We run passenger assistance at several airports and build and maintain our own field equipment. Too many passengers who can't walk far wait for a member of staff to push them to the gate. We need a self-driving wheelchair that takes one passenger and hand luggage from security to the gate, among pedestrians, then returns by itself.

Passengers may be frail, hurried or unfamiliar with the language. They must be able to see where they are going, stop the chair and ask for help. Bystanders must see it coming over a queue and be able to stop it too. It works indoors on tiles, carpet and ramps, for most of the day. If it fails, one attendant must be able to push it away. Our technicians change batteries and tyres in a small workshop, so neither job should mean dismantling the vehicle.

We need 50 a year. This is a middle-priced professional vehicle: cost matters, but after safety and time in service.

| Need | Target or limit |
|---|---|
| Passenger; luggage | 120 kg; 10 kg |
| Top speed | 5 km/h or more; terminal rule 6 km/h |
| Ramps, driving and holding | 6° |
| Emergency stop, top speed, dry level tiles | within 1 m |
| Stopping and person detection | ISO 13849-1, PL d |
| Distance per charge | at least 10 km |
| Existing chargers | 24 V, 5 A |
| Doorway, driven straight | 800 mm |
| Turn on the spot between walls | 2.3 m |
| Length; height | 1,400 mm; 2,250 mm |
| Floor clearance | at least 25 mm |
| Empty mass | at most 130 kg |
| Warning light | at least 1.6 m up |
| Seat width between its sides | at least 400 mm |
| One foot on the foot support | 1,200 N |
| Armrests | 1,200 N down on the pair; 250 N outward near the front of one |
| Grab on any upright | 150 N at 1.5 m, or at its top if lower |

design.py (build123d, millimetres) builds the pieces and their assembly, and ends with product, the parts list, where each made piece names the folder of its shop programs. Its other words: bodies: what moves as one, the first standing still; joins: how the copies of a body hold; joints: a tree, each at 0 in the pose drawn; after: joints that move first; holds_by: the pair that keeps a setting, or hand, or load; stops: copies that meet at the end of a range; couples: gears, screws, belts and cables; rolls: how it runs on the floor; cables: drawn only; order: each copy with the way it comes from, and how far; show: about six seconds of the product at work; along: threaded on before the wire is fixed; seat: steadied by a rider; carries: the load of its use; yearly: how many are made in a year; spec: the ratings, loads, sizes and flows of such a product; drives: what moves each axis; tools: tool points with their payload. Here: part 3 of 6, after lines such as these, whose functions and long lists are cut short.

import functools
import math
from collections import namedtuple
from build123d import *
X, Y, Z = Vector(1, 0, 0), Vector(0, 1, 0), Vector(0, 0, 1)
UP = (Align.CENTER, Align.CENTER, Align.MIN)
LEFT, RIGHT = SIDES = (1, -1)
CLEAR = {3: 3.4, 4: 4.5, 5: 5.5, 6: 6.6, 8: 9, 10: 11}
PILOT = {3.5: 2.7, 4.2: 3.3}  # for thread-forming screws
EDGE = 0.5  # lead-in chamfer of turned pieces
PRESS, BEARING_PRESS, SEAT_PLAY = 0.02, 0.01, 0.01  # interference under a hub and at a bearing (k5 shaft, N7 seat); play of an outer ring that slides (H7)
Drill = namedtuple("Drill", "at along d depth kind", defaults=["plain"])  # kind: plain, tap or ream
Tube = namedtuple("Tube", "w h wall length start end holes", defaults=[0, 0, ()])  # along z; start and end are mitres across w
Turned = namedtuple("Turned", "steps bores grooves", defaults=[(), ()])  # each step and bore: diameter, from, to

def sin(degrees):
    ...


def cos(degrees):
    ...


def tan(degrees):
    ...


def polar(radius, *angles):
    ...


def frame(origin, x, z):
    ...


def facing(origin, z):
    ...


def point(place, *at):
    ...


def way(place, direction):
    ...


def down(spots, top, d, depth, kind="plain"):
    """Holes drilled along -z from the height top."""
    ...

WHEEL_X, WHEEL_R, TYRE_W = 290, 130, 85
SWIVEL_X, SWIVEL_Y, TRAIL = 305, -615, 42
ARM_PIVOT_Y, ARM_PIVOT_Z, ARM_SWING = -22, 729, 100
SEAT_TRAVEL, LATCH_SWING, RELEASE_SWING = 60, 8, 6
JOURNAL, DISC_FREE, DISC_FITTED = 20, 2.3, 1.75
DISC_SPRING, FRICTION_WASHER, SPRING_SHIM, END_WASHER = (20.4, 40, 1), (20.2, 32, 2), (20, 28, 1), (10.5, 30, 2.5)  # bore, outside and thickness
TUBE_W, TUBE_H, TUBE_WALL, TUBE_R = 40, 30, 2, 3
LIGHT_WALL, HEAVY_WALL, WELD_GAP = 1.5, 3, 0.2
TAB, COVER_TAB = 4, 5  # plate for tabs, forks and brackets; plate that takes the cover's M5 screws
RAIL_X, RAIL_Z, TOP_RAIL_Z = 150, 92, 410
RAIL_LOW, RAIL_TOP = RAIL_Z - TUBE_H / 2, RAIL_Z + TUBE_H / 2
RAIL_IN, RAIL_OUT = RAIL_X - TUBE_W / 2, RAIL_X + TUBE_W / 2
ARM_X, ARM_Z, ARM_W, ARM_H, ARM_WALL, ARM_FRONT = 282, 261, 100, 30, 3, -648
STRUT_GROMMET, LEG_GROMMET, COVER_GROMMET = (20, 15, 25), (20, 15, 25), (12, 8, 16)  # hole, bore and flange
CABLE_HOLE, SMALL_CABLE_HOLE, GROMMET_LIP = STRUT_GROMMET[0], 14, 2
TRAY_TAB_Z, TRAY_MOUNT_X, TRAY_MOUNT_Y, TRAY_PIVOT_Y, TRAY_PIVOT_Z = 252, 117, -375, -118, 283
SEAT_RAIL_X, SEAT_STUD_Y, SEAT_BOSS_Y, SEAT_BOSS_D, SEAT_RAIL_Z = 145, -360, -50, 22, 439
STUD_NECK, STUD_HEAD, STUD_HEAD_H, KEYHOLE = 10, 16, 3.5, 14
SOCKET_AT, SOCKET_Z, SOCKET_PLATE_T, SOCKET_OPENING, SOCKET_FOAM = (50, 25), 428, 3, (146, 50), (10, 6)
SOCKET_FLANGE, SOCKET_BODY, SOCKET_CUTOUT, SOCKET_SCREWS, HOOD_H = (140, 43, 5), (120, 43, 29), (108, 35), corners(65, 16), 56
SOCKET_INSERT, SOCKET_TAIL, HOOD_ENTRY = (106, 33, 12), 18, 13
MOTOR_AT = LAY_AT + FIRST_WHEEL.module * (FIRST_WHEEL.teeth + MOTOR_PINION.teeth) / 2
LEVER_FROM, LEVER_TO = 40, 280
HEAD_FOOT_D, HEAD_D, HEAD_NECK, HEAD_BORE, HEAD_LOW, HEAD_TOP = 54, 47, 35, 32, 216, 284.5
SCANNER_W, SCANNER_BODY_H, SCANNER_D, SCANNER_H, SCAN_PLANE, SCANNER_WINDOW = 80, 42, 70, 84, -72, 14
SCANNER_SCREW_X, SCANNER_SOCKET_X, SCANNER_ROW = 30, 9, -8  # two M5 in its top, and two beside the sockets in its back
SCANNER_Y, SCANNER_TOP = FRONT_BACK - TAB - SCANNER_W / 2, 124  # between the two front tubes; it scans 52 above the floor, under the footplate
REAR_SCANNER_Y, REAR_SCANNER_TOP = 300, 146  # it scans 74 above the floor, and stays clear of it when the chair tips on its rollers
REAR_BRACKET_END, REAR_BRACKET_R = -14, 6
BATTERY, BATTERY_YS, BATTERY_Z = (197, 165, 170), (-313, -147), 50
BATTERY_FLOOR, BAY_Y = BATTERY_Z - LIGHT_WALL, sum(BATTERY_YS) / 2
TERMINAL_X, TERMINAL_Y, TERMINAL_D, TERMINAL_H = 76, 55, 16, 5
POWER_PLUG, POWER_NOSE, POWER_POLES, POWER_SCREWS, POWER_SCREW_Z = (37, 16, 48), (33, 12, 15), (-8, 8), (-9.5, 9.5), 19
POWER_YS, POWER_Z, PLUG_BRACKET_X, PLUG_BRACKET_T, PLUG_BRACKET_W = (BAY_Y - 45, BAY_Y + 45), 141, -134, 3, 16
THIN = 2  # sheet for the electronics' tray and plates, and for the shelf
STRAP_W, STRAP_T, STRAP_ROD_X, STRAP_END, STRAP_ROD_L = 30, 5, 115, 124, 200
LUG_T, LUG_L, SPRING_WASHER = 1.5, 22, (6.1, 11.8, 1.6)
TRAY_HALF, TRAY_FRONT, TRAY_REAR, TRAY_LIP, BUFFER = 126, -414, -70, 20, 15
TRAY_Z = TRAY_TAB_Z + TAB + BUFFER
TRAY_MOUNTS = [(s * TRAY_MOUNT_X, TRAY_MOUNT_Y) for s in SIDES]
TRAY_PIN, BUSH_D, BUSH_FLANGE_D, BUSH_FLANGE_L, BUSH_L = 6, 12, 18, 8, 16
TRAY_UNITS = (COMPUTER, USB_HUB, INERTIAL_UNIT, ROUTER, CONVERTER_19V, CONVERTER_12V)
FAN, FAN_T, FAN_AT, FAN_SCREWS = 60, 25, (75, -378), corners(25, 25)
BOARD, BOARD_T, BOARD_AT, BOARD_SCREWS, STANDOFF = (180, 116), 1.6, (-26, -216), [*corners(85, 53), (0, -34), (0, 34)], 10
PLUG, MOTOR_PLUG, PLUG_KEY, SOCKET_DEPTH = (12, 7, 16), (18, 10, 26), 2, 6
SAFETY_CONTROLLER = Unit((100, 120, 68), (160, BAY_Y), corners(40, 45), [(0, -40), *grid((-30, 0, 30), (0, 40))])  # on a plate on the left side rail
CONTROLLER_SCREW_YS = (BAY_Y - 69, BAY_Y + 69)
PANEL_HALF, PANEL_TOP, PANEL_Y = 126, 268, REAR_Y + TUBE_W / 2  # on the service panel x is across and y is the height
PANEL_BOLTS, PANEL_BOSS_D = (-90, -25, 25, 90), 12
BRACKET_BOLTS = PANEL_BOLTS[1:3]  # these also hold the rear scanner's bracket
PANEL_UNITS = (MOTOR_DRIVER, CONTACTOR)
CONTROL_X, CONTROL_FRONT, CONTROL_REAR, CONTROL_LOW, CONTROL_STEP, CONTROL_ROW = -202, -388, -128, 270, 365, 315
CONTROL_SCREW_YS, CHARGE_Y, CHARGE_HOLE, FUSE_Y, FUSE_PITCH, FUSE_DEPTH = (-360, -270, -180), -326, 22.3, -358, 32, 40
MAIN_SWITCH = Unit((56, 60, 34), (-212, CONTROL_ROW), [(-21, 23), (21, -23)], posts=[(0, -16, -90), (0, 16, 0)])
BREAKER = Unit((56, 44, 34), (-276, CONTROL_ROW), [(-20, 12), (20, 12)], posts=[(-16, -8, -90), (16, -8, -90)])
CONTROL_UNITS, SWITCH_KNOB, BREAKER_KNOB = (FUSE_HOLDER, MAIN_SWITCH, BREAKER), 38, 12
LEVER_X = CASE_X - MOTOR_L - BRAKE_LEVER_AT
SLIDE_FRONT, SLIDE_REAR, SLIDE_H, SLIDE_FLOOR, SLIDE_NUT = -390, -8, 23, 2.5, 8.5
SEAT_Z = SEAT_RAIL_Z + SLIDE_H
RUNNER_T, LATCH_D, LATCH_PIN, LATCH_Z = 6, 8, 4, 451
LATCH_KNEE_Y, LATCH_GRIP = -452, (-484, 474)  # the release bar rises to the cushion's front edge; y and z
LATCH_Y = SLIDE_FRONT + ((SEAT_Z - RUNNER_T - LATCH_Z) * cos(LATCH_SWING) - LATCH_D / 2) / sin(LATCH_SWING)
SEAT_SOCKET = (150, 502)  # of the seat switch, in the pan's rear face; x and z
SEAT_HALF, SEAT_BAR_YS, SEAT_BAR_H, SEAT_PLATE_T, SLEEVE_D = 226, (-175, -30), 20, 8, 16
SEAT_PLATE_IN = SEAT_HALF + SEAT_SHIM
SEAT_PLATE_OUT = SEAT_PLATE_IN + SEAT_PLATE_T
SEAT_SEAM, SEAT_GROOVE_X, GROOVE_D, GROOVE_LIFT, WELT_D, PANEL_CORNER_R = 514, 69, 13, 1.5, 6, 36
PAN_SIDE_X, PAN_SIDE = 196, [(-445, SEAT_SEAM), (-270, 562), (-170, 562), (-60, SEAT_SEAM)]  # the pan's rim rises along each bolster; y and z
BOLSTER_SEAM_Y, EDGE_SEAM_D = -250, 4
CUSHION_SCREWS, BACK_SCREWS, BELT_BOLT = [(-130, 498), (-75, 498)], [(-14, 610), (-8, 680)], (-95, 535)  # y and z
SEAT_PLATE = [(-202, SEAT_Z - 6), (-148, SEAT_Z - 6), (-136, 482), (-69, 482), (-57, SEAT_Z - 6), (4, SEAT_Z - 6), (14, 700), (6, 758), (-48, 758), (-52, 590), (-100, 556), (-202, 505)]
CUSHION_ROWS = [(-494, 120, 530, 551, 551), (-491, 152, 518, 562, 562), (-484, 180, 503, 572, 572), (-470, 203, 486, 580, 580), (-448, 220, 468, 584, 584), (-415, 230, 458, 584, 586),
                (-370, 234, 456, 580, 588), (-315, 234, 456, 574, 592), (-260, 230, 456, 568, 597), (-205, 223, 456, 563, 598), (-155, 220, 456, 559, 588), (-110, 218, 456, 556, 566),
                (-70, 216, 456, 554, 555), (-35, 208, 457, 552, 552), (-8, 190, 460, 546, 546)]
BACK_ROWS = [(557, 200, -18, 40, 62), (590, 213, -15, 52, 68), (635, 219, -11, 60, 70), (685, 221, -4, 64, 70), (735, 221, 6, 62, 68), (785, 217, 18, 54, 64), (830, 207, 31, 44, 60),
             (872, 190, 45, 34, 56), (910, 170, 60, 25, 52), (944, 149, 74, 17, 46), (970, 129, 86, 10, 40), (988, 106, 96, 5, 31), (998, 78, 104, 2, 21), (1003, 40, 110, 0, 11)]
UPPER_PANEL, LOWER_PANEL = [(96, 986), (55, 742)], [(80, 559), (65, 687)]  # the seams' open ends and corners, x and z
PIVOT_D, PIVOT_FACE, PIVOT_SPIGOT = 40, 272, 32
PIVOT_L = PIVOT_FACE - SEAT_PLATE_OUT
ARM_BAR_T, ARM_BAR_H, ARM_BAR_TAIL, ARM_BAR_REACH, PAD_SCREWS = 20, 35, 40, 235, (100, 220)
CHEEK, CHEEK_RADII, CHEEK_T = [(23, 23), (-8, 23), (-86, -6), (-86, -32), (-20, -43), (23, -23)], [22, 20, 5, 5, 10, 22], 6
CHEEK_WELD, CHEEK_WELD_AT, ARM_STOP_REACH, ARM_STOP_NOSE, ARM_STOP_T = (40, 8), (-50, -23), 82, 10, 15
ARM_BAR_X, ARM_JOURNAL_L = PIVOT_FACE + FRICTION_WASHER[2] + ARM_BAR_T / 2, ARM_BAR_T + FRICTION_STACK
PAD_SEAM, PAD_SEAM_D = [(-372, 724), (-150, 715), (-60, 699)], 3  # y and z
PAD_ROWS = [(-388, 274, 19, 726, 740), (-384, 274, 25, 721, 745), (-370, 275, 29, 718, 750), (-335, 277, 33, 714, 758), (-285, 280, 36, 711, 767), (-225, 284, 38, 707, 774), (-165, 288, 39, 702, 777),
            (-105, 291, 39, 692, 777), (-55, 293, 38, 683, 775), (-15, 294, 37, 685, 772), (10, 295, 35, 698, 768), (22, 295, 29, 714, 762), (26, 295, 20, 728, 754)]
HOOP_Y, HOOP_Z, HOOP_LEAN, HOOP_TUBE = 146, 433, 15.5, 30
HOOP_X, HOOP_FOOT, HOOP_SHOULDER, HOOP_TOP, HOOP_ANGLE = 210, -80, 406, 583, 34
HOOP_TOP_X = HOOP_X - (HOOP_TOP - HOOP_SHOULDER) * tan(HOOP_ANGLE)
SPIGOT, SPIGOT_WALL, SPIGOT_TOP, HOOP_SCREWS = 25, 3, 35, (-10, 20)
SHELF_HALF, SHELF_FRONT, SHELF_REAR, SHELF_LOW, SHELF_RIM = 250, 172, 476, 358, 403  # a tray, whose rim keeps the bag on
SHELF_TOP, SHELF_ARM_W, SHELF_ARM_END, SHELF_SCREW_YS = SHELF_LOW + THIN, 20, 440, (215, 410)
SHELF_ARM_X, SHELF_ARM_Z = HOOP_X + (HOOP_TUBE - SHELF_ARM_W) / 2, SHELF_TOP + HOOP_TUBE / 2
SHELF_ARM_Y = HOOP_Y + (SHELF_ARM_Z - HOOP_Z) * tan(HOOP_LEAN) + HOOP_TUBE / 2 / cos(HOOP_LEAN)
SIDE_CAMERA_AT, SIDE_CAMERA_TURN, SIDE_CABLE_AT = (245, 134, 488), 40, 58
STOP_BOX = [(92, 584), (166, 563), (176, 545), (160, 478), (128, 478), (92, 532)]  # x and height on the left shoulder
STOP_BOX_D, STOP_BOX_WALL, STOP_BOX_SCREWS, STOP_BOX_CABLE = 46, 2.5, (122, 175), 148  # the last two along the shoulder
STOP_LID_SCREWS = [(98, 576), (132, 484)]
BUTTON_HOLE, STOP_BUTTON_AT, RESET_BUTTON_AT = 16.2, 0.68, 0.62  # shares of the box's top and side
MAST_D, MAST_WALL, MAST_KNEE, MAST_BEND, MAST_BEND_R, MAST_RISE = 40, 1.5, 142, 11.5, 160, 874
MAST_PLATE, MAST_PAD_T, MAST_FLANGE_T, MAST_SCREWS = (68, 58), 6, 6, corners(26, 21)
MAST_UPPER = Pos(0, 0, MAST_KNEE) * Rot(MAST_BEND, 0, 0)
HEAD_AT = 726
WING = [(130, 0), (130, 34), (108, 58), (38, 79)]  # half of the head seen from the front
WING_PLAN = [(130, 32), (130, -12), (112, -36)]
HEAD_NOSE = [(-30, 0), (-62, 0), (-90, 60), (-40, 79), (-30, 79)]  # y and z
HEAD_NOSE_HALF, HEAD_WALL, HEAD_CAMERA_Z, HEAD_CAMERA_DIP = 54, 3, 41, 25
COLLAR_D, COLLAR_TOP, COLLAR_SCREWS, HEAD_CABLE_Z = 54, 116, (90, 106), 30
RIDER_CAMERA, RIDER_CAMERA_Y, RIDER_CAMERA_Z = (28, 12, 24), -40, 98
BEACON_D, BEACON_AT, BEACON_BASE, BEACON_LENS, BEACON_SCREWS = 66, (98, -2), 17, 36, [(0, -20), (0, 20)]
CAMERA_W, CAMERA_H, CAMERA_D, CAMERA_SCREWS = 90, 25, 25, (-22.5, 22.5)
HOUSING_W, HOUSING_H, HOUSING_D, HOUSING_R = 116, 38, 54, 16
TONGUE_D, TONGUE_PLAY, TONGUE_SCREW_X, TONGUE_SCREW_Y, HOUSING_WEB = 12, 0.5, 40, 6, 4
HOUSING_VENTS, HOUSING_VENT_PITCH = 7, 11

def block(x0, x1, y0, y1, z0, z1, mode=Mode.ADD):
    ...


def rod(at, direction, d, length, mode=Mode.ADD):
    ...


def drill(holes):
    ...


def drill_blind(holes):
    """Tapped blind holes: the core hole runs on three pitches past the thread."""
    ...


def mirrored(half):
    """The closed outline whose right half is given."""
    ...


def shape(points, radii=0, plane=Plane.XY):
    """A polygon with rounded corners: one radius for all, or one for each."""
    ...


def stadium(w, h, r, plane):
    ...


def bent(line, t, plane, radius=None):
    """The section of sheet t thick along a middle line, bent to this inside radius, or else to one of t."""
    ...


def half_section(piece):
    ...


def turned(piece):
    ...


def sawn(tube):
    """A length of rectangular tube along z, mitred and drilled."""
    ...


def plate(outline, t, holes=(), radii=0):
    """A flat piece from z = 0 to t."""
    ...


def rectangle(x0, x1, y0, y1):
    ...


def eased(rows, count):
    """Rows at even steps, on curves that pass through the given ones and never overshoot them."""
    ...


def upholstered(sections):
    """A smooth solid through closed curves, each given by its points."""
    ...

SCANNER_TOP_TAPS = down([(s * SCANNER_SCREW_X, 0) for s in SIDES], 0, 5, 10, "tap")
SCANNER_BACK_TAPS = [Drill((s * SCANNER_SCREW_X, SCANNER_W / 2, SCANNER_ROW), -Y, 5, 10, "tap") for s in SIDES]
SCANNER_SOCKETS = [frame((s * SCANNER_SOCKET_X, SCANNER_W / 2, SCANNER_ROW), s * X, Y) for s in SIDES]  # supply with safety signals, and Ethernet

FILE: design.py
def make_scanner_plate():
    """On the bridge's face, notched for the plugs; its y is the height."""
    half, notch, row = SCANNER_W / 2, SCANNER_SOCKET_X + 11, SCANNER_TOP + SCANNER_ROW
    outline = mirrored([(half, RAIL_Z), (half, SCANNER_TOP), (notch, SCANNER_TOP), (notch, row - 6)])
    return plate(outline, TAB, down([(s * SCANNER_SCREW_X, row) for s in SIDES], TAB, CLEAR[5], TAB), 2)


def make_scanner_bracket():
    """An L, from the rear scanner's top down the back of the service panel."""
    mid, panel, bolts = TAB / 2, REAR_SCANNER_Y - PANEL_Y - TAB, RAIL_Z - REAR_SCANNER_TOP
    with BuildPart() as bracket:
        extrude(bent([(REAR_BRACKET_END, mid), (panel - mid, mid), (panel - mid, bolts - 12)], TAB, Plane.YZ, REAR_BRACKET_R), SCANNER_W / 2, both=True)
        drill(down([hole.at[:2] for hole in SCANNER_TOP_TAPS], TAB, CLEAR[5], TAB) + [Drill((x, panel, bolts), -Y, CLEAR[6], TAB) for x in BRACKET_BOLTS])
    return bracket.part


def make_laser_scanner():
    low, high = SCAN_PLANE - SCANNER_WINDOW / 2, SCAN_PLANE + SCANNER_WINDOW / 2
    with BuildPart() as scanner:
        extrude(stadium(SCANNER_W, SCANNER_W, 4, Plane.XY), -SCANNER_BODY_H)
        chamfer(scanner.faces().sort_by(Axis.Z)[-1].edges(), 1)
        revolve(half_section(Turned([(SCANNER_D, -SCANNER_H, low), (SCANNER_D - 3, low, high), (SCANNER_D, high, -SCANNER_BODY_H)])), Axis.Z)
        for place in SCANNER_SOCKETS:
            sink_socket(place)
        drill(SCANNER_TOP_TAPS + SCANNER_BACK_TAPS)
    return scanner.part


# ================================================================ batteries and electronics
BATTERY_TAPS = down([(s * TERMINAL_X, TERMINAL_Y) for s in SIDES], BATTERY[2] + TERMINAL_H, 6, 10, "tap")
STRAP_RODS = [(s * STRAP_ROD_X, y) for y in BATTERY_YS for s in SIDES]
STRAP_HOLES = [Drill((0, STRAP_T, STRAP_END + s * STRAP_ROD_X), -Y, CLEAR[6], STRAP_T) for s in SIDES]
TRAY_EYES = [Drill((s * TRAY_HALF, TRAY_PIVOT_Y, TRAY_PIVOT_Z - TRAY_Z), -s * X, 5.2, THIN) for s in SIDES]
BUFFER_TAP = down([(0, 0)], BUFFER, 4, 5, "tap")
FAN_TAPS = [Drill((x, y, 0), Z, 4, 10, "tap") for x, y in FAN_SCREWS]
PLUG_BRACKET_TAPS = down([(y + x, POWER_Z + POWER_SCREW_Z) for y in POWER_YS for x in POWER_SCREWS], PLUG_BRACKET_T, 3, PLUG_BRACKET_T, "tap")


def unit_taps(unit):
    return [Drill((x, y, 0), Z, 4, 9, "tap") for x, y in unit.screws] + down([post[:2] for post in unit.posts], unit.size[2] + TERMINAL_H, 6, 10, "tap")


def spread(at, spots):
    return [(at[0] + x, at[1] + y) for x, y in spots]


def make_battery_tray():
    t = LIGHT_WALL
    mid, front, rear = t / 2, BATTERY_YS[0] - BATTERY[1] / 2 - 2 * t, BATTERY_YS[1] + BATTERY[1] / 2 + 2 * t
    side, high, lip = RAIL_IN - mid, RAIL_Z + 6 - BATTERY_FLOOR, 24
    with BuildPart() as tray:
        extrude(bent([(-side, high), (-side, mid), (side, mid), (side, high)], t, Plane.XZ.offset(3 * t - rear)), rear - front - 6 * t, dir=-Y)
        extrude(bent([(front, lip), (front, mid), (rear, mid), (rear, lip)], t, Plane.YZ), side - 3 * t, both=True)
        with BuildSketch():
            with Locations(*[(0, y) for y in BATTERY_YS]):
                RectangleRounded(160, 126, 15)
        extrude(amount=t, mode=Mode.SUBTRACT)
        drill(down(STRAP_RODS, t, 8.7, t))
    return tray.part


def make_battery_strap():
    """Flat bar along z, which lies on its foam pads at y = 0."""
    with BuildPart() as strap:
        block(-STRAP_W / 2, STRAP_W / 2, 0, STRAP_T, 0, 2 * STRAP_END)
        drill(STRAP_HOLES)
    return strap.part


def make_battery():
    with BuildPart() as battery:
        with BuildSketch():
            RectangleRounded(BATTERY[0] - 2, BATTERY[1] - 2, 6)
        extrude(amount=BATTERY[2])
        with BuildSketch(Plane.XY.offset(BATTERY[2])):
            RectangleRounded(*BATTERY[:2], 7)
        extrude(amount=-24)
        for hole in BATTERY_TAPS:
            rod(hole.at, -Z, TERMINAL_D, TERMINAL_H)
        with BuildSketch(Plane.XY.offset(BATTERY[2])):  # carrying handle, folded down
            add(shape(rectangle(-48, 48, -70, -25), [12, 12, 0, 0]))
            add(shape(rectangle(-40, 40, -58, -25), [6, 6, 0, 0]), mode=Mode.SUBTRACT)
        extrude(amount=4)
        drill(BATTERY_TAPS)
    return battery.part


def make_battery_socket():
    """Its leads come in at z = 0, where their contacts click into it."""
    w, d, h = POWER_PLUG
    with BuildPart() as socket:
        extrude(stadium(w, d, 2, Plane.XY), h)
        extrude(Pos(0, 0, h) * plug_outline(POWER_NOSE), POWER_NOSE[2], dir=-Z, mode=Mode.SUBTRACT)
        drill([Drill((x, d / 2, POWER_SCREW_Z), -Y, CLEAR[3], d) for x in POWER_SCREWS])
    return socket.part


def make_battery_plug():
    """On z = 0, its socket's mouth."""
    w, d, h = POWER_PLUG
    with BuildPart() as plug:
        extrude(stadium(w, d, 2, Plane.XY), h - POWER_NOSE[2])
        extrude(plug_outline(POWER_NOSE, PRESS / 2), POWER_NOSE[2], dir=-Z)
        chamfer(plug.faces().sort_by(Axis.Z)[0].edges(), EDGE)
    return plug.part


def make_plug_bracket():
    """A T on the right side rail; the sockets' leads pass under its arms. Its x is the chair's y, its y the height."""
    half, row = PLUG_BRACKET_W / 2, POWER_Z + POWER_SCREW_Z
    reach = POWER_YS[1] - BAY_Y + POWER_PLUG[0] / 2
    outline = mirrored([(PLUG_BRACKET_W, RAIL_TOP), (PLUG_BRACKET_W, row - half), (reach, row - half), (reach, row + half)])
    return plate(spread((BAY_Y, 0), outline), PLUG_BRACKET_T, PLUG_BRACKET_TAPS, [0, 8, 3, 3, 3, 3, 8, 0])


def make_controller_plate():
    (x, _), half = SAFETY_CONTROLLER.at, SAFETY_CONTROLLER.size[0] / 2
    spots = [*spread(SAFETY_CONTROLLER.at, SAFETY_CONTROLLER.screws), *[(RAIL_X, y) for y in CONTROLLER_SCREW_YS]]
    return plate(rectangle(x - half, x + half, CONTROLLER_SCREW_YS[0] - 7, CONTROLLER_SCREW_YS[1] + 7), THIN, down(spots, THIN, CLEAR[4], THIN), 16)


def make_cable_lug():
    with BuildPart() as lug:
        Cylinder(6, LUG_T, align=UP)
        block(0, 12, -4, 4, 0, LUG_T)
        rod((10, 0, 3.5), X, 8, LUG_L - 10)
        rod((0, 0, 0), Z, 6.4, LUG_T, Mode.SUBTRACT)
    return lug.part


def make_terminal_boot():
    """Stretched over a post, whose top is z = 0; it covers the lug and its screw."""
    with BuildPart() as boot:
        rod((0, 0, -TERMINAL_H), Z, 20, 15)
        block(0, LUG_L, -6, 6, 0, 10)
        fillet(boot.faces().sort_by(Axis.Z)[-1].edges(), 1.5)
        rod((0, 0, -TERMINAL_H), Z, 15, 13, Mode.SUBTRACT)
        block(0, LUG_L, -4.2, 4.2, -1, 8, Mode.SUBTRACT)
    return boot.part


def make_rubber_buffer():
    with BuildPart() as part:
        revolve(half_section(Turned([(4, -10, 0), (BUFFER, 0, BUFFER)])), Axis.Z)
        drill(BUFFER_TAP)
    return part.part


def make_pivot_bush():
    return turned(Turned([(BUSH_FLANGE_D, 0, BUSH_FLANGE_L), (BUSH_D + PRESS, BUSH_FLANGE_L, BUSH_L)], [(TRAY_PIN, 0, BUSH_L)]))


def make_electronics_tray():
    side = TRAY_HALF - THIN / 2
    with BuildPart() as tray:
        extrude(bent([(-side, TRAY_LIP), (-side, THIN / 2), (side, THIN / 2), (side, TRAY_LIP)], THIN, Plane.XZ.offset(-TRAY_REAR)), TRAY_REAR - TRAY_FRONT, dir=-Y)
        drill(down([*TRAY_MOUNTS, *spread(FAN_AT, FAN_SCREWS), *[p for unit in TRAY_UNITS for p in spread(unit.at, unit.screws)]], THIN, CLEAR[4], THIN))
        drill(down(spread(BOARD_AT, BOARD_SCREWS), THIN, CLEAR[3], THIN) + down([FAN_AT], THIN, FAN - 4, THIN) + TRAY_EYES)
    return tray.part


def make_service_panel():
    """Each brake's lever swings outward to the end of its slot."""
    throw = (PANEL_Y + TAB - LEVER_FROM) * tan(RELEASE_SWING) + 3 / cos(RELEASE_SWING)
    with BuildPart() as panel:
        extrude(shape(rectangle(-PANEL_HALF, PANEL_HALF, RAIL_LOW + 2, PANEL_TOP), 8), TAB, dir=Z)
        with BuildSketch():
            with Locations(*[(s * (LEVER_X + throw / 2 - 3), WHEEL_R + MOTOR_AT) for s in SIDES]):
                SlotOverall(throw + 6, 10)
        extrude(amount=TAB, mode=Mode.SUBTRACT)
        drill(down([p for unit in PANEL_UNITS for p in spread(unit.at, unit.screws)], TAB, CLEAR[4], TAB) + down([(x, RAIL_Z) for x in PANEL_BOLTS], TAB, CLEAR[6], TAB))
    return panel.part

def make_control_panel():
    """A Z whose face, at z = 0, looks out through the flank's ports."""
    mid, flange = THIN / 2, -RAIL_OUT - CONTROL_X - THIN / 2
    holes = [([p for unit in CONTROL_UNITS for p in spread(unit.at, unit.screws)], CLEAR[4]), ([MAIN_SWITCH.at], SWITCH_KNOB + 2), ([BREAKER.at], BREAKER_KNOB + 2),
             ([(CHARGE_Y, CONTROL_ROW)], CHARGE_HOLE), ([(FUSE_Y, CONTROL_ROW + s * FUSE_PITCH / 2) for s in SIDES], BUTTON_HOLE)]
    with BuildPart() as panel:
        extrude(bent([(CONTROL_LOW, mid), (CONTROL_STEP, mid), (CONTROL_STEP, flange), (TOP_RAIL_Z + 10, flange)], THIN, Plane.YZ.offset(CONTROL_FRONT)), CONTROL_REAR - CONTROL_FRONT, dir=X)
        drill([hole for spots, d in holes for hole in down(spots, THIN, d, THIN)] + down([(y, TOP_RAIL_Z) for y in CONTROL_SCREW_YS], flange + mid, CLEAR[4], THIN))
    return panel.part


def plug_outline(size, grow=0):
    """One corner is cut off as a key."""
    w, d = size[0] / 2 + grow, size[1] / 2 + grow
    return shape([(-w, -d), (w, -d), (w, d - PLUG_KEY), (w - PLUG_KEY, d), (-w, d)])


def sink_socket(place, size=PLUG):
    extrude(place * plug_outline(size), SOCKET_DEPTH, dir=way(place, -Z), mode=Mode.SUBTRACT)


def make_unit(unit):
    """A cased unit on z = 0, with its sockets, posts and cooling fins on top."""
    w, d, h = unit.size
    with BuildPart() as part:
        with BuildSketch():
            RectangleRounded(w, d, 4)
        extrude(amount=h)
        if unit.fins:
            with Locations((0, 0, h)), GridLocations(w / (unit.fins + 1), 0, unit.fins, 1):
                Box(w / (unit.fins + 1) / 2, d - 34, h / 2, mode=Mode.SUBTRACT)
        for x, y in unit.sockets:
            sink_socket(Pos(x, y, h))
        for x, y, _ in unit.posts:
            rod((x, y, h), Z, TERMINAL_D, TERMINAL_H)
        drill(unit_taps(unit))
    return part.part


def make_main_switch():
    with BuildPart() as switch:
        add(make_unit(MAIN_SWITCH))
        rod((0, 0, 0), -Z, SWITCH_KNOB, 6)
        block(-4, 4, 1 - SWITCH_KNOB / 2, SWITCH_KNOB / 2 - 1, -6, -22)
    return switch.part


def make_breaker():
    with BuildPart() as breaker:
        add(make_unit(BREAKER))
        rod((0, 0, 0), -Z, BREAKER_KNOB, 12)
    return breaker.part


@functools.cache
def make_lead_plug(size=PLUG):
    """Sunk below z = 0 into its socket."""
    with BuildPart() as plug:
        extrude(Pos(0, 0, -SOCKET_DEPTH) * plug_outline(size, PRESS / 2), size[2], dir=Z)
    return plug.part


def make_hoop_socket():
    """The bulkhead half, on z = 0; the tails of its modules hang below."""
    with BuildPart() as socket:
        for w, d, h in (SOCKET_FLANGE, SOCKET_BODY, (*SOCKET_INSERT[:2], -SOCKET_TAIL)):
            extrude(stadium(w, d, 3, Plane.XY), h)
        extrude(stadium(*SOCKET_INSERT[:2], 3, Plane.XY.offset(SOCKET_BODY[2])), -SOCKET_INSERT[2], mode=Mode.SUBTRACT)
        drill(down(SOCKET_SCREWS, SOCKET_FLANGE[2], CLEAR[4], SOCKET_FLANGE[2]))
    return socket.part


def make_hoop_plug():
    """The hood, on z = 0; its leads come in through a row of seals in its back, and its lever latches it."""
    with BuildPart() as hood:
        extrude(stadium(*SOCKET_BODY[:2], 3, Plane.XY), HOOD_H)
        chamfer(hood.faces().sort_by(Axis.Z)[-1].edges(), 2)
        extrude(stadium(SOCKET_INSERT[0] + PRESS, SOCKET_INSERT[1] + PRESS, 3, Plane.XY), -SOCKET_INSERT[2])
    return hood.part


def make_socket_seal():
    """At its free height, on z = 0; the cover squeezes it to 4."""
    width, high = SOCKET_FOAM
    with BuildPart() as seal:
        with BuildSketch():
            RectangleRounded(SOCKET_OPENING[0] + 2 * width, SOCKET_OPENING[1] + 2 * width, 4 + width)
            RectangleRounded(*SOCKET_OPENING, 4, mode=Mode.SUBTRACT)
        extrude(amount=high)
    return seal.part


def make_fan_frame():
    with BuildPart() as part:
        with BuildSketch():
            RectangleRounded(FAN, FAN, 5)
        extrude(amount=FAN_T)
        rod((0, 0, 3), Z, FAN - 3, FAN_T, Mode.SUBTRACT)
        with BuildSketch():
            Circle(FAN / 2 - 1.5)
            Circle(13, mode=Mode.SUBTRACT)
            Rectangle(FAN, 3, mode=Mode.SUBTRACT)
            Rectangle(3, FAN, mode=Mode.SUBTRACT)
        extrude(amount=3, mode=Mode.SUBTRACT)
        rod((0, 0, 3), Z, 6, 12)
        for z in (0, FAN_T):  # finger guards
            with BuildSketch(Plane.XY.offset(z)):
                for r in range(FAN // 2 - 1, 7, -7):
                    Circle(r + 1)
                    Circle(r - 1, mode=Mode.SUBTRACT)
                Rectangle(FAN - 2, 2)
                Rectangle(2, FAN - 2)
            extrude(amount=1.5)
        drill(FAN_TAPS)
    return part.part


def make_fan_rotor():
    with BuildPart() as rotor:
        rod((0, 0, 3.1), Z, 26, FAN_T - 4)
        with PolarLocations(19.5, 7), Locations(Location((0, 0, 14), (50, 0, 0))):
            Box(15, 14, 1)
        rod((0, 0, 3), Z, 6.1, 12.2, Mode.SUBTRACT)
    return rotor.part


def make_safety_board():
    return plate(rectangle(-BOARD[0] / 2, BOARD[0] / 2, -BOARD[1] / 2, BOARD[1] / 2), BOARD_T, down(BOARD_SCREWS, BOARD_T, 3.2, BOARD_T))


def make_panel_device(d, collar, head, high, depth):
    """A button, fuse holder or socket whose collar seats on a panel at z = 0, with its threaded body behind."""
    return turned(Turned([(d - 1, -depth, -14), (d, -14, 0), (collar, 0, 4), (head, 4, high)]))


def make_stop_head():
    with BuildPart() as head:
        rod((0, 0, 7), Z, 30, 10)
        fillet(head.edges().sort_by(Axis.Z)[-1], 5)
        rod((0, 0, 5), Z, 12, 2)
    return head.part


# ================================================================ seat, in the chair's x and y
SLIDE_TAPS = down([(0, y) for y in SEAT_BAR_YS], SLIDE_H, 8, SLIDE_NUT, "tap")
SEAT_BAR = Tube(SEAT_BAR_H, TUBE_W, TUBE_WALL, 2 * SEAT_PLATE_IN, holes=[Drill((SEAT_BAR_H / 2, 0, SEAT_PLATE_IN + s * SEAT_RAIL_X), -X, SLEEVE_D + WELD_GAP, SEAT_BAR_H) for s in SIDES])
SEAT_SLEEVE = Turned([(SLEEVE_D, 0, SEAT_BAR_H)], [(CLEAR[8], 0, SEAT_BAR_H)])
SEAT_PLATE_TAP = down([BELT_BOLT], SEAT_PLATE_T, 8, SEAT_PLATE_T, "tap")
PAN_TAPS = [Drill((s * SEAT_HALF, y, z), -s * X, 6, 14, "tap") for s in SIDES for y, z in CUSHION_SCREWS]
BACK_TAPS = [Drill((s * SEAT_HALF, y, z), -s * X, 6, 14, "tap") for s in SIDES for y, z in BACK_SCREWS]
PAN_SCALE, PAN_MIDDLE = 0.975, -250
SEAT_PLUG = frame((SEAT_SOCKET[0], PAN_MIDDLE + PAN_SCALE * (CUSHION_ROWS[-1][0] - PAN_MIDDLE), SEAT_SOCKET[1]), X, Y)
CHEEK_X = PIVOT_FACE - 0.5 - CHEEK_T
PIVOT_BOSS = Turned([(PIVOT_D, 0, CHEEK_X - SEAT_PLATE_OUT), (PIVOT_SPIGOT, CHEEK_X - SEAT_PLATE_OUT, PIVOT_L), (JOURNAL - 0.05, PIVOT_L, PIVOT_L + ARM_JOURNAL_L)])
PIVOT_TAP = down([(0, 0)], PIVOT_L + ARM_JOURNAL_L, 10, 16, "tap")
ARM_BAR_HOLES = [Drill((ARM_BAR_T / 2, 0, ARM_BAR_TAIL), -X, JOURNAL, ARM_BAR_T, "ream"), *[Drill((0, ARM_BAR_H / 2, ARM_BAR_TAIL + z), -Y, CLEAR[6], ARM_BAR_H) for z in PAD_SCREWS]]


def pad_taps(side):
    return [Drill((side * ARM_BAR_X, ARM_PIVOT_Y - z, ARM_PIVOT_Z + ARM_BAR_H / 2), Z, 6, 13, "tap") for z in PAD_SCREWS]


def make_slide_track():
    """The fixed half of a seat slide, with a lug at each end of the travel.
    The seat comes off whole: slid forward, it bares the two rear screws; then the keyholes are drawn off their studs."""
    half = [(13, 0), (13, 12.5), (16, 12.5), (16, 15), (10.5, 15), (10.5, SLIDE_FLOOR)]
    with BuildPart() as track:
        extrude(shape(mirrored(half), plane=Plane.XZ.offset(-SLIDE_REAR)), SLIDE_REAR - SLIDE_FRONT, dir=-Y)
        for y in (-200, -220 - SEAT_TRAVEL):
            block(-5, 5, y, y + 10, SLIDE_FLOOR, 13)
        with BuildSketch():
            with Locations((0, SEAT_STUD_Y + KEYHOLE / 2)):
                SlotCenterToCenter(KEYHOLE, STUD_NECK + 0.4, rotation=90)
            with Locations((0, SEAT_STUD_Y + KEYHOLE)):
                Circle(STUD_HEAD / 2 + 0.5)
        extrude(amount=SLIDE_FLOOR, mode=Mode.SUBTRACT)
        drill(down([(0, SEAT_BOSS_Y)], SLIDE_FLOOR, CLEAR[8], SLIDE_FLOOR))
    return track.part


def make_slide_runner():
    """The moving half; two cheeks at its front carry the release bar, which lifts its sprung latch."""
    roof, pivot = SLIDE_H - RUNNER_T, LATCH_Z - SEAT_RAIL_Z
    half = [(19, SLIDE_H), (19, 9.5), (13.1, 9.5), (13.1, 12.4), (16.1, 12.4), (16.1, 15), (10.5, 15), (10.5, roof)]
    with BuildPart() as runner:
        extrude(shape(mirrored(half), plane=Plane.XZ.offset(-SLIDE_REAR)), SLIDE_REAR - SLIDE_FRONT, dir=-Y)
        block(-5, 5, -210, -200, 8, roof)
        for s in SIDES:
            block(s * (LATCH_D / 2 + 0.1), s * (LATCH_D / 2 + 3), SLIDE_FRONT, SLIDE_FRONT + 14, pivot - 5, roof)
        for hole in SLIDE_TAPS:  # weld nuts
            rod(hole.at, -Z, 14, SLIDE_NUT)
        drill([Drill((-LATCH_D, LATCH_Y, pivot), X, LATCH_PIN + 0.1, 2 * LATCH_D), *down([(0, SEAT_BOSS_Y)], SLIDE_H, 15, RUNNER_T), *SLIDE_TAPS])
    return runner.part


def make_release_bar():
    """One lift under the cushion's front edge frees both slides."""
    tail = LATCH_Y + 14
    leg = [(tail, LATCH_Z), (LATCH_KNEE_Y, LATCH_Z), LATCH_GRIP]
    with BuildPart() as bar:
        with BuildLine() as path:
            FilletPolyline(*[(SEAT_RAIL_X, *p) for p in leg], *[(-SEAT_RAIL_X, *p) for p in leg[::-1]], radius=2 * LATCH_D)
        with BuildSketch(Plane((SEAT_RAIL_X, tail, LATCH_Z), z_dir=-Y)):
            Circle(LATCH_D / 2)
        sweep(path=path.line)
        for s in SIDES:
            rod((s * SEAT_RAIL_X - LATCH_D / 2 - 3, LATCH_Y, LATCH_Z), X, LATCH_PIN, LATCH_D + 6)
            block(s * SEAT_RAIL_X - 2, s * SEAT_RAIL_X + 2, tail - 5, tail - 1, LATCH_Z, SEAT_Z - RUNNER_T)
    return bar.part


def make_seat_bar():
    return sawn(SEAT_BAR)


def make_seat_sleeve():
    return turned(SEAT_SLEEVE)


def make_seat_plate():
    """Its x is the chair's y, its y the height."""
    return plate(SEAT_PLATE, SEAT_PLATE_T, down(CUSHION_SCREWS + BACK_SCREWS, SEAT_PLATE_T, CLEAR[6], SEAT_PLATE_T) + SEAT_PLATE_TAP, [5, 5, 15, 15, 5, 5, 60, 20, 20, 40, 40, 15])


def make_pivot_boss():
    with BuildPart() as boss:
        revolve(half_section(PIVOT_BOSS), Axis.Z)
        drill_blind(PIVOT_TAP)
    return boss.part


def make_arm_cheek():
    """The stop is welded to it through the slot, and along its lower edge."""
    with BuildPart() as cheek:
        with BuildSketch():
            add(shape(CHEEK, CHEEK_RADII))
            Circle((PIVOT_SPIGOT + WELD_GAP) / 2, mode=Mode.SUBTRACT)
            with Locations(CHEEK_WELD_AT):
                SlotOverall(*CHEEK_WELD, mode=Mode.SUBTRACT)
        extrude(amount=CHEEK_T)
    return cheek.part


def make_arm_stop():
    """600 N on the pad's middle is 1.2 kN at its nose."""
    half = ARM_BAR_H / 2
    tail = tuple(point(Rot(0, 0, -ARM_SWING), ARM_BAR_TAIL, -half))[:2]
    return plate([(-half * tan(ARM_SWING / 2), -half), (-ARM_STOP_REACH, -half), (-ARM_STOP_REACH, -half - ARM_STOP_NOSE), tail], ARM_STOP_T, radii=2)


def make_arm_bar():
    with BuildPart() as bar:
        Box(ARM_BAR_T, ARM_BAR_H, ARM_BAR_TAIL + ARM_BAR_REACH, align=UP)
        drill(ARM_BAR_HOLES)
    return bar.part


def make_arm_pad(side):
    sections = []
    for y, x, half, low, top in eased(PAD_ROWS, 26):
        high = top - low
        ring = [(0, low), (0.55 * half, low), (0.88 * half, low + 0.07 * high), (0.98 * half, low + 0.35 * high), (half, low + 0.7 * high), (0.92 * half, top - 0.08 * high), (0.55 * half, top - 0.015 * high), (0, top)]
        sections.append([(side * x + u, y, z) for u, z in mirrored(ring)])
    top, outer, springs = ARM_PIVOT_Z + ARM_BAR_H / 2, ARM_BAR_X + ARM_BAR_T / 2, DISC_SPRING[1] / 2 + 1
    body = upholstered(sections)
    with BuildPart() as pad:
        add(body)
        for face in SIDES:
            add(cord(seam(body, [Axis((side * PAD_ROWS[5][1] + face * 80, y, z), -face * X) for y, z in eased(PAD_SEAM, 16)]), PAD_SEAM_D, 0.5), mode=Mode.SUBTRACT)
        block(side * (PIVOT_FACE - 1), side * (outer + 0.5), ARM_PIVOT_Y - ARM_BAR_REACH - 1, ARM_PIVOT_Y + 60, 600, top, Mode.SUBTRACT)
        block(side * (CHEEK_X - 1), side * PIVOT_FACE, ARM_PIVOT_Y - ARM_STOP_REACH - 12, ARM_PIVOT_Y + 60, 600, ARM_PIVOT_Z + 26, Mode.SUBTRACT)
        block(side * outer, side * (PIVOT_FACE + ARM_JOURNAL_L + 10), ARM_PIVOT_Y - springs, ARM_PIVOT_Y + springs, 600, ARM_PIVOT_Z + springs, Mode.SUBTRACT)
        with BuildSketch(Plane.YZ.offset(side * PIVOT_FACE)):
            with Locations((ARM_PIVOT_Y, ARM_PIVOT_Z - 50)):
                SlotCenterToCenter(100, PIVOT_D + 8, rotation=90)
        extrude(amount=-side * PIVOT_L, mode=Mode.SUBTRACT)
        drill(pad_taps(side))
    return pad.part


@functools.cache
def cushion_body():
    sections = []
    for y, half, low, top, bolster in eased(CUSHION_ROWS, 20):
        high = bolster - low
        ring = [(0, low), (0.4 * half, low), (0.72 * half, low), (0.9 * half, low + 0.1 * high), (0.975 * half, low + 0.33 * high), (half, low + 0.6 * high), (0.96 * half, low + 0.88 * high),
                (0.83 * half, bolster), (0.6 * half, top + 0.42 * (bolster - top)), (0.3 * half, top + 0.04 * (bolster - top)), (0, top)]
        sections.append([(x, y, z) for x, z in mirrored(ring)])
    return upholstered(sections)


def seam(body, rays):
    """Where the rays meet the body's face, each place with x along the face's normal and z along the seam."""
    hits = [min(body.find_intersection_points(ray), key=lambda hit: (hit[0] - ray.position).length) for ray in rays]
    ways = [hits[min(k + 1, len(hits) - 1)][0] - hits[max(k - 1, 0)][0] for k in range(len(hits))]
    return [frame(at, along.cross(normal).cross(along), along) for (at, normal), along in zip(hits, ways)]


def cord(places, d, lift):
    with BuildPart() as part:
        loft([place * Pos(lift, 0, 0) * Face(Wire.make_circle(d / 2)) for place in places])
    return part.part


def below_seam():
    """The pan's share of the seat."""
    with BuildPart() as room:
        block(-300, 300, -600, 50, SEAT_RAIL_Z, SEAT_SEAM)
        for s in SIDES:
            extrude(shape(PAN_SIDE, [0, 200, 150, 0], Plane.YZ.offset(s * PAN_SIDE_X)), 100, dir=s * X)
    return room.part


def make_seat_cushion():
    with BuildPart() as cushion:
        add(cushion_body())
        for s in SIDES:
            rays = [Axis((s * SEAT_GROOVE_X, y, 700), -Z) for y in range(-70, -470, -30)] + [Axis((s * SEAT_GROOVE_X, y - 460, z + 548), (0, -y, -z)) for y, z in polar(100, 135)]
            add(cord(seam(cushion_body(), rays), GROOVE_D, GROOVE_LIFT), mode=Mode.SUBTRACT)
            add(cord(seam(cushion_body(), [Axis((s * x, BOLSTER_SEAM_Y, 700), -Z) for x in range(170, 225, 9)]), EDGE_SEAM_D, 0.5), mode=Mode.SUBTRACT)
        add(below_seam(), mode=Mode.SUBTRACT)
        block(-300, 300, -82, 50, BACK_ROWS[0][0] - 0.5, 700, Mode.SUBTRACT)
    return cushion.part


def make_seat_pan():
    """The shell under the cushion, a little inside its edge, with channels for the seat bars."""
    with BuildPart() as pan:
        add(scale(cushion_body(), PAN_SCALE, about=(0, PAN_MIDDLE, SEAT_SEAM)))
        add(below_seam(), mode=Mode.INTERSECT)
        split(bisect_by=Plane.XY.offset(SEAT_Z), keep=Keep.TOP)
        for hole in PAN_TAPS:
            rod(hole.at, hole.along, 20, 40)
        for y in SEAT_BAR_YS:
            block(-300, 300, y - TUBE_W / 2 - 4, y + TUBE_W / 2 + 4, SEAT_Z, SEAT_Z + SEAT_BAR_H + 7, Mode.SUBTRACT)
        sink_socket(SEAT_PLUG)
        drill(PAN_TAPS)
    return pan.part


def panel_rays(panel):
    """From the front, along a U with round corners."""
    with BuildLine() as line:
        FilletPolyline(*[(x, -200, z) for x, z in mirrored(panel)], radius=PANEL_CORNER_R)
    return [Axis(line.wire() @ (k / 32), Y) for k in range(33)]


def edge_rays():
    """From outside, round the backrest's edge, where its vinyl meets the shell."""
    edge = [(half, front - 0.7 * bolster + 0.25 * thick, z) for z, half, front, bolster, thick in eased(BACK_ROWS, 20)[1:]]
    outward = [(Vector(s * x, y, z), Vector(s * x, 0, max(z - BACK_ROWS[5][0], 0))) for s in SIDES for x, y, z in edge[::s]]
    return [Axis(at + out, -out) for at, out in outward]


def make_backrest():
    sections = []
    for z, half, front, bolster, thick in eased(BACK_ROWS, 20):
        ring = [(0, front), (0.3 * half, front - 0.06 * bolster), (0.6 * half, front - 0.42 * bolster), (0.83 * half, front - 0.94 * bolster), (0.96 * half, front - 0.9 * bolster + 0.1 * thick),
                (half, front - 0.55 * bolster + 0.3 * thick), (0.97 * half, front - 0.25 * bolster + 0.65 * thick), (0.8 * half, front - 0.1 * bolster + 0.9 * thick), (0.42 * half, front + thick), (0, front + thick)]
        sections.append([(x, y, z) for x, y in mirrored(ring)])
    body = upholstered(sections)
    with BuildPart() as back:
        add(body)
        for panel in (UPPER_PANEL, LOWER_PANEL):
            places = seam(body, panel_rays(panel))
            add(cord(places, GROOVE_D, GROOVE_LIFT), mode=Mode.SUBTRACT)
            add(cord(places[1:-1], WELT_D, -WELT_D / 2))
        add(cord(seam(body, edge_rays()), EDGE_SEAM_D, 0.5), mode=Mode.SUBTRACT)
        for hole in BACK_TAPS:
            rod(hole.at, hole.along, 22, 24)
        drill(BACK_TAPS)
    return back.part


def make_belt_retractor():
    """On z = 0 with its bolt at the origin; its x is the chair's y, its y the height."""
    outline = shape([(-62, -24), (-40, -38), (22, -20), (46, 18), (40, 56), (8, 64), (-58, 26)], 14)
    with BuildPart() as part:
        extrude(outline, 46, dir=Z)
        fillet(part.faces().sort_by(Axis.Z)[-1].edges(), 9)
        with BuildSketch(Plane.XY.offset(30)):  # the seam of its cover
            add(outline)
            offset(amount=-1, mode=Mode.SUBTRACT)
        extrude(amount=1.5, mode=Mode.SUBTRACT)
        block(-52, -22, -72, -30, 16, 34)  # the belt's tongue in its sleeve
        block(-70, 70, -80, -24, 0, 5, Mode.SUBTRACT)
        drill(down([(0, 0)], 46, CLEAR[8], 46) + down([(0, 0)], 46, 16, 39))
    return part.part


def make_belt_buckle():
    with BuildPart() as part:
        extrude(shape([(-14, -14), (14, -14), (30, 60), (4, 60)], [12, 12, 0, 0]), 7, dir=Z)
        extrude(shape([(0, 48), (44, 42), (56, 106), (-4, 100)], 8), 26, dir=Z)
        block(10, 44, 96, 110, 8, 18, Mode.SUBTRACT)  # mouth for the tongue
        drill(down([(0, 0)], 7, CLEAR[8], 7))
    return part.part


# ================================================================ rear hoop, shelf and stop box
HOOP_LEG = Tube(HOOP_TUBE, HOOP_TUBE, TUBE_WALL, HOOP_SHOULDER - HOOP_FOOT, 0, -HOOP_ANGLE / 2,
                [*[Drill((-HOOP_TUBE / 2, 0, z - HOOP_FOOT), X, CLEAR[6], TUBE_WALL + 1) for z in HOOP_SCREWS], Drill((-HOOP_TUBE / 2, 0, SIDE_CABLE_AT - HOOP_FOOT), X, LEG_GROMMET[0], HOOP_TUBE)])
RIGHT_SHOULDER = Tube(HOOP_TUBE, HOOP_TUBE, TUBE_WALL, (HOOP_TOP - HOOP_SHOULDER) / cos(HOOP_ANGLE), HOOP_ANGLE / 2, HOOP_ANGLE / 2 - 45)
LEFT_SHOULDER = RIGHT_SHOULDER._replace(holes=[Drill((0, -HOOP_TUBE / 2, z), Y, d, TUBE_WALL + 1) for z, d in (*[(z, PILOT[4.2]) for z in STOP_BOX_SCREWS], (STOP_BOX_CABLE, SMALL_CABLE_HOLE))])
HOOP_BAR = Tube(HOOP_TUBE, HOOP_TUBE, TUBE_WALL, 2 * HOOP_TOP_X, 45 - HOOP_ANGLE / 2, HOOP_ANGLE / 2 - 45, [Drill((-HOOP_TUBE / 2, 0, HOOP_TOP_X), X, 22, TUBE_WALL + 1)])
SHELF_ARM = Tube(HOOP_TUBE, SHELF_ARM_W, LIGHT_WALL, SHELF_ARM_END - SHELF_ARM_Y, HOOP_LEAN, holes=[Drill((-HOOP_TUBE / 2, 0, y - SHELF_ARM_Y), X, PILOT[4.2], 3) for y in SHELF_SCREW_YS])
SHOULDER = {s: frame((s * HOOP_X, 0, HOOP_SHOULDER), (-s * cos(HOOP_ANGLE), 0, -sin(HOOP_ANGLE)), (-s * sin(HOOP_ANGLE), 0, cos(HOOP_ANGLE))) for s in SIDES}
SIDE_CAMERA = {s: Pos(s * SIDE_CAMERA_AT[0], *SIDE_CAMERA_AT[1:]) * Rot(0, 0, s * SIDE_CAMERA_TURN) for s in SIDES}
TONGUE_W, TONGUE_H = ARM_W - 2 * ARM_WALL - 2 * TONGUE_PLAY, ARM_H - 2 * ARM_WALL - 2 * TONGUE_PLAY
TONGUE_LOW = ARM_WALL - ARM_H / 2
CAMERA_SHELF_Z = SIDE_CAMERA_AT[2] + TONGUE_LOW - ARM_WALL
MAST_PAD_TAPS = down(MAST_SCREWS, MAST_PAD_T, 6, MAST_PAD_T, "tap")
STOP_BOX_PLACE = frame((0, HOOP_TUBE / 2, 0), X, -Y)  # in the hoop's frame; the box lies below its z = 0


def on_stop_box(k, share):
    """A place on the outside of the box's k-th wall."""
    a, b = Vector(STOP_BOX[k]), Vector(STOP_BOX[k + 1])
    return frame(a + (b - a) * share - Z * STOP_BOX_D / 2, Z, Z.cross(b - a))


def on_shoulder(along):
    return HOOP_X - along * sin(HOOP_ANGLE), HOOP_SHOULDER + along * cos(HOOP_ANGLE)


BOX_BUTTONS = [on_stop_box(0, STOP_BUTTON_AT), on_stop_box(2, RESET_BUTTON_AT)]


def make_hoop_leg():
    return sawn(HOOP_LEG)


def make_left_shoulder():
    return sawn(LEFT_SHOULDER)


def make_right_shoulder():
    return sawn(RIGHT_SHOULDER)


def make_hoop_bar():
    return sawn(HOOP_BAR)


def make_shelf_arm():
    return sawn(SHELF_ARM)


def make_camera_shelf():
    """Notched round the left leg, in the chair's x and y; turned over for the right one."""
    def under(x, y):
        return tuple(point(SIDE_CAMERA[LEFT], x, y, 0))[:2]

    leg_x = HOOP_X + HOOP_TUBE / 2
    leg_y = HOOP_Y + (CAMERA_SHELF_Z - HOOP_Z) * tan(HOOP_LEAN) - HOOP_TUBE / 2 / cos(HOOP_LEAN)
    outline = [under(-46, 0.5), under(46, 0.5), under(46, 15), (leg_x, leg_y + 27), (leg_x, leg_y), (leg_x - 26, leg_y), under(-46, 15)]
    return plate(outline, ARM_WALL, down([under(s * TONGUE_SCREW_X, TONGUE_SCREW_Y) for s in SIDES], ARM_WALL, 4, ARM_WALL), [2, 2, 4, 0, 0, 0, 4])


def make_shelf():
    """From z = 0, its underside. It hangs under the two arms, which come in beside its front lip."""
    side, front, rear, mid, rim = SHELF_HALF - THIN / 2, SHELF_FRONT + THIN / 2, SHELF_REAR - THIN / 2, THIN / 2, SHELF_RIM - SHELF_LOW
    floor = front + 2 * THIN
    with BuildPart() as shelf:
        extrude(bent([(-side, rim), (-side, mid), (side, mid), (side, rim)], THIN, Plane.XZ.offset(-floor)), rear - 2 * THIN - floor, dir=Y)
        extrude(bent([(floor, mid), (rear, mid), (rear, rim)], THIN, Plane.YZ), side - 2 * THIN, both=True)
        extrude(bent([(front, rim), (front, mid), (rear - 2 * THIN, mid)], THIN, Plane.YZ), SHELF_ARM_X - SHELF_ARM_W / 2 - 7, both=True)
        drill(down([(s * SHELF_ARM_X, y) for s in SIDES for y in SHELF_SCREW_YS], THIN, CLEAR[4], THIN))
    return shelf.part


def cable_bush(at, direction, walls, hole=SMALL_CABLE_HOLE):
    """A collar on a housing that lines the cable's hole in the steel under it."""
    rod(at, direction, hole - 0.6, walls + 1)
    rod(at, direction, hole - 4, walls + 1, Mode.SUBTRACT)


def make_stop_box():
    with BuildPart() as box:
        extrude(shape(STOP_BOX, 4), STOP_BOX_D, dir=-Z)
        extrude(Pos(0, 0, -STOP_BOX_WALL) * offset(shape(STOP_BOX, 4), -STOP_BOX_WALL, mode=Mode.PRIVATE), STOP_BOX_D, dir=-Z, mode=Mode.SUBTRACT)
        for x, y in STOP_LID_SCREWS:
            rod((x, y, 0), -Z, 9, STOP_BOX_D)
            rod((x, y, -STOP_BOX_D), Z, PILOT[3.5], 14, Mode.SUBTRACT)
        drill([Drill(b.position, way(b, -Z), BUTTON_HOLE, STOP_BOX_WALL + 0.5) for b in BOX_BUTTONS])
        drill(down([on_shoulder(z) for z in STOP_BOX_SCREWS], 0, CLEAR[4], STOP_BOX_WALL))
        cable_bush((*on_shoulder(STOP_BOX_CABLE), -STOP_BOX_WALL), Z, STOP_BOX_WALL + TUBE_WALL)
    return box.part


def make_stop_box_lid():
    return plate(STOP_BOX, STOP_BOX_WALL, down(STOP_LID_SCREWS, STOP_BOX_WALL, 4, STOP_BOX_WALL), 4)


# ================================================================ cameras; the origin is the middle of the back
CAMERA_TAPS = [*[Drill((x, 0, 0), -Y, 3, 5, "tap") for x in CAMERA_SCREWS], Drill((0, -CAMERA_D / 2, -CAMERA_H / 2), Z, 6.35, 8, "tap")]  # two M3 and a 1/4-20 tripod thread
CAMERA_IN_HOUSING = Pos(0, CAMERA_D - HOUSING_D, 0)


def make_camera_case():
    with BuildPart() as case:
        extrude(stadium(CAMERA_W, CAMERA_H, CAMERA_H, Plane.XZ), CAMERA_D)
        extrude(stadium(CAMERA_W - 6, CAMERA_H - 6, CAMERA_H, Plane.XZ.offset(CAMERA_D)), -2, mode=Mode.SUBTRACT)
        extrude(stadium(9, 3.4, 2, Plane.XZ), 6, mode=Mode.SUBTRACT)  # USB-C socket
        drill(CAMERA_TAPS)
    return case.part


def make_camera_glass():
    with BuildPart() as glass:
        extrude(stadium(CAMERA_W - 6, CAMERA_H - 6, CAMERA_H, Plane.XZ.offset(CAMERA_D - 2)), 1.8)
        drill([Drill((x, -CAMERA_D, 0), Y, d, 1.2) for x, d in ((-32, 9), (-11, 7), (18, 9), (33, 7))])  # lenses and projector
    return glass.part


def make_camera_housing():
    """Its tongue, behind y = 0, plugs into the arm."""
    pocket = HOUSING_D - CAMERA_D
    with BuildPart() as housing:
        extrude(stadium(HOUSING_W, HOUSING_H, HOUSING_R, Plane.XZ), HOUSING_D)
        fillet(housing.faces().sort_by(Axis.Y)[0].edges(), 4)
        chamfer(housing.faces().sort_by(Axis.Y)[-1].edges(), 3)
        extrude(Pos(0, 0, TONGUE_LOW + TONGUE_H / 2) * stadium(TONGUE_W, TONGUE_H, 2, Plane.XZ), -TONGUE_D)
        chamfer(housing.faces().sort_by(Axis.Y)[-1].edges(), 0.8)
        extrude(stadium(CAMERA_W + 0.6, CAMERA_H + 0.6, CAMERA_H, Plane.XZ.offset(pocket)), CAMERA_D, mode=Mode.SUBTRACT)
        extrude(stadium(60, 18, 4, Plane.XZ.offset(pocket - HOUSING_WEB)), -HOUSING_D, mode=Mode.SUBTRACT)
        extrude(stadium(16, 10, 3, Plane.XZ), pocket + 1, mode=Mode.SUBTRACT)
        with BuildSketch(Plane.XY.offset(HOUSING_H / 2)):
            with Locations((0, 17 - HOUSING_D)), GridLocations(HOUSING_VENT_PITCH, 0, HOUSING_VENTS, 1):
                SlotOverall(22, 4, rotation=90)
        extrude(amount=-HOUSING_H / 2 + 8, mode=Mode.SUBTRACT)
        drill(down([(s * (SWIVEL_X - ARM_X), SWIVEL_Y - ARM_FRONT) for s in SIDES], ARM_H / 2, HEAD_D + 2, ARM_H))  # room for the head tube, on either side
        drill([Drill((x, 0, 0), -Y, CLEAR[3], pocket + 1) for x in CAMERA_SCREWS])
        drill([Drill((s * TONGUE_SCREW_X, TONGUE_SCREW_Y, TONGUE_LOW), Z, PILOT[3.5], 14) for s in SIDES])
    return housing.part


# ================================================================ mast and head
HEAD_CAMERA = Pos(0, HEAD_NOSE[1][0] - HEAD_CAMERA_Z * tan(HEAD_CAMERA_DIP), HEAD_CAMERA_Z) * Rot(HEAD_CAMERA_DIP, 0, 0) * Pos(0, CAMERA_D, 0)
TRIPOD_SEAT = HEAD_CAMERA * facing((0, -CAMERA_D / 2, -CAMERA_H / 2 - 6), -Z)
PLUG_WAY, PLUG_WAY_L = (16, 10), 46  # for the USB-C plug, in line with the depth camera's socket
CAMERA_WAY_Z = round(HEAD_CAMERA.position.Z - (HEAD_CAMERA.position.Y + MAST_D / 2) * tan(HEAD_CAMERA_DIP))
HEAD_CABLE_HOLES = [*[Drill((s * COLLAR_D / 2, 0, HEAD_CABLE_Z), -s * X, 14, 12) for s in SIDES], Drill((0, RIDER_CAMERA_Y + RIDER_CAMERA[1] - 1, RIDER_CAMERA_Z), Y, 14, 14)]
# The holes in the mast are wider than those in the nylon over them, so that the cables bear on nylon.
MAST_HOLES = [Drill(point(MAST_UPPER * Pos(0, 0, HEAD_AT), h.at), way(MAST_UPPER, h.along), h.d, h.depth)
              for h in [*[h._replace(d=h.d + 4) for h in HEAD_CABLE_HOLES], Drill((0, -COLLAR_D / 2, CAMERA_WAY_Z), Y, 18, 12), *[Drill((0, COLLAR_D / 2, z), -Y, PILOT[4.2], 12) for z in COLLAR_SCREWS]]]
MAST_PATH = [(0, 0, 0), (0, 0, MAST_KNEE), point(MAST_UPPER, 0, 0, MAST_RISE)]
BEACON_TAPS = down(BEACON_SCREWS, 0, 4, 11, "tap")
RIDER_CAMERA_PLACE = Pos(0, RIDER_CAMERA_Y, RIDER_CAMERA_Z)


def bent_tube(points, radius, d, wall):
    with BuildPart() as tube:
        with BuildLine() as path:
            FilletPolyline(*points, radius=radius)
        with BuildSketch(Plane(points[0], z_dir=Vector(points[1]) - Vector(points[0]))):
            Circle(d / 2)
            Circle(d / 2 - wall, mode=Mode.SUBTRACT)
        sweep(path=path.line)
    return tube.part


def make_mast():
    with BuildPart() as mast:
        add(bent_tube(MAST_PATH, MAST_BEND_R, MAST_D, MAST_WALL))
        drill(MAST_HOLES)
    return mast.part

def mast_plate(t, holes):
    return plate(rectangle(-MAST_PLATE[0] / 2, MAST_PLATE[0] / 2, -MAST_PLATE[1] / 2, MAST_PLATE[1] / 2), t, down([(0, 0)], t, 26, t) + holes, 7)


def make_mast_pad():
    return mast_plate(MAST_PAD_T, MAST_PAD_TAPS)


def make_mast_flange():
    return mast_plate(MAST_FLANGE_T, down(MAST_SCREWS, MAST_FLANGE_T, CLEAR[6], MAST_FLANGE_T))


def wings(wall):
    with BuildPart() as part:
        with BuildSketch(Plane.XZ):
            add(shape(mirrored([(WING[0][0], -20), *WING[1:]]), [0, 30, 40, 40, 40, 40, 30, 0]))
            if wall:
                offset(amount=-wall)
        extrude(amount=60, both=True)
        with BuildSketch():
            add(shape(mirrored(WING_PLAN), 8))
            if wall:
                offset(amount=-wall)
        extrude(amount=COLLAR_TOP, mode=Mode.INTERSECT)
    return part.part
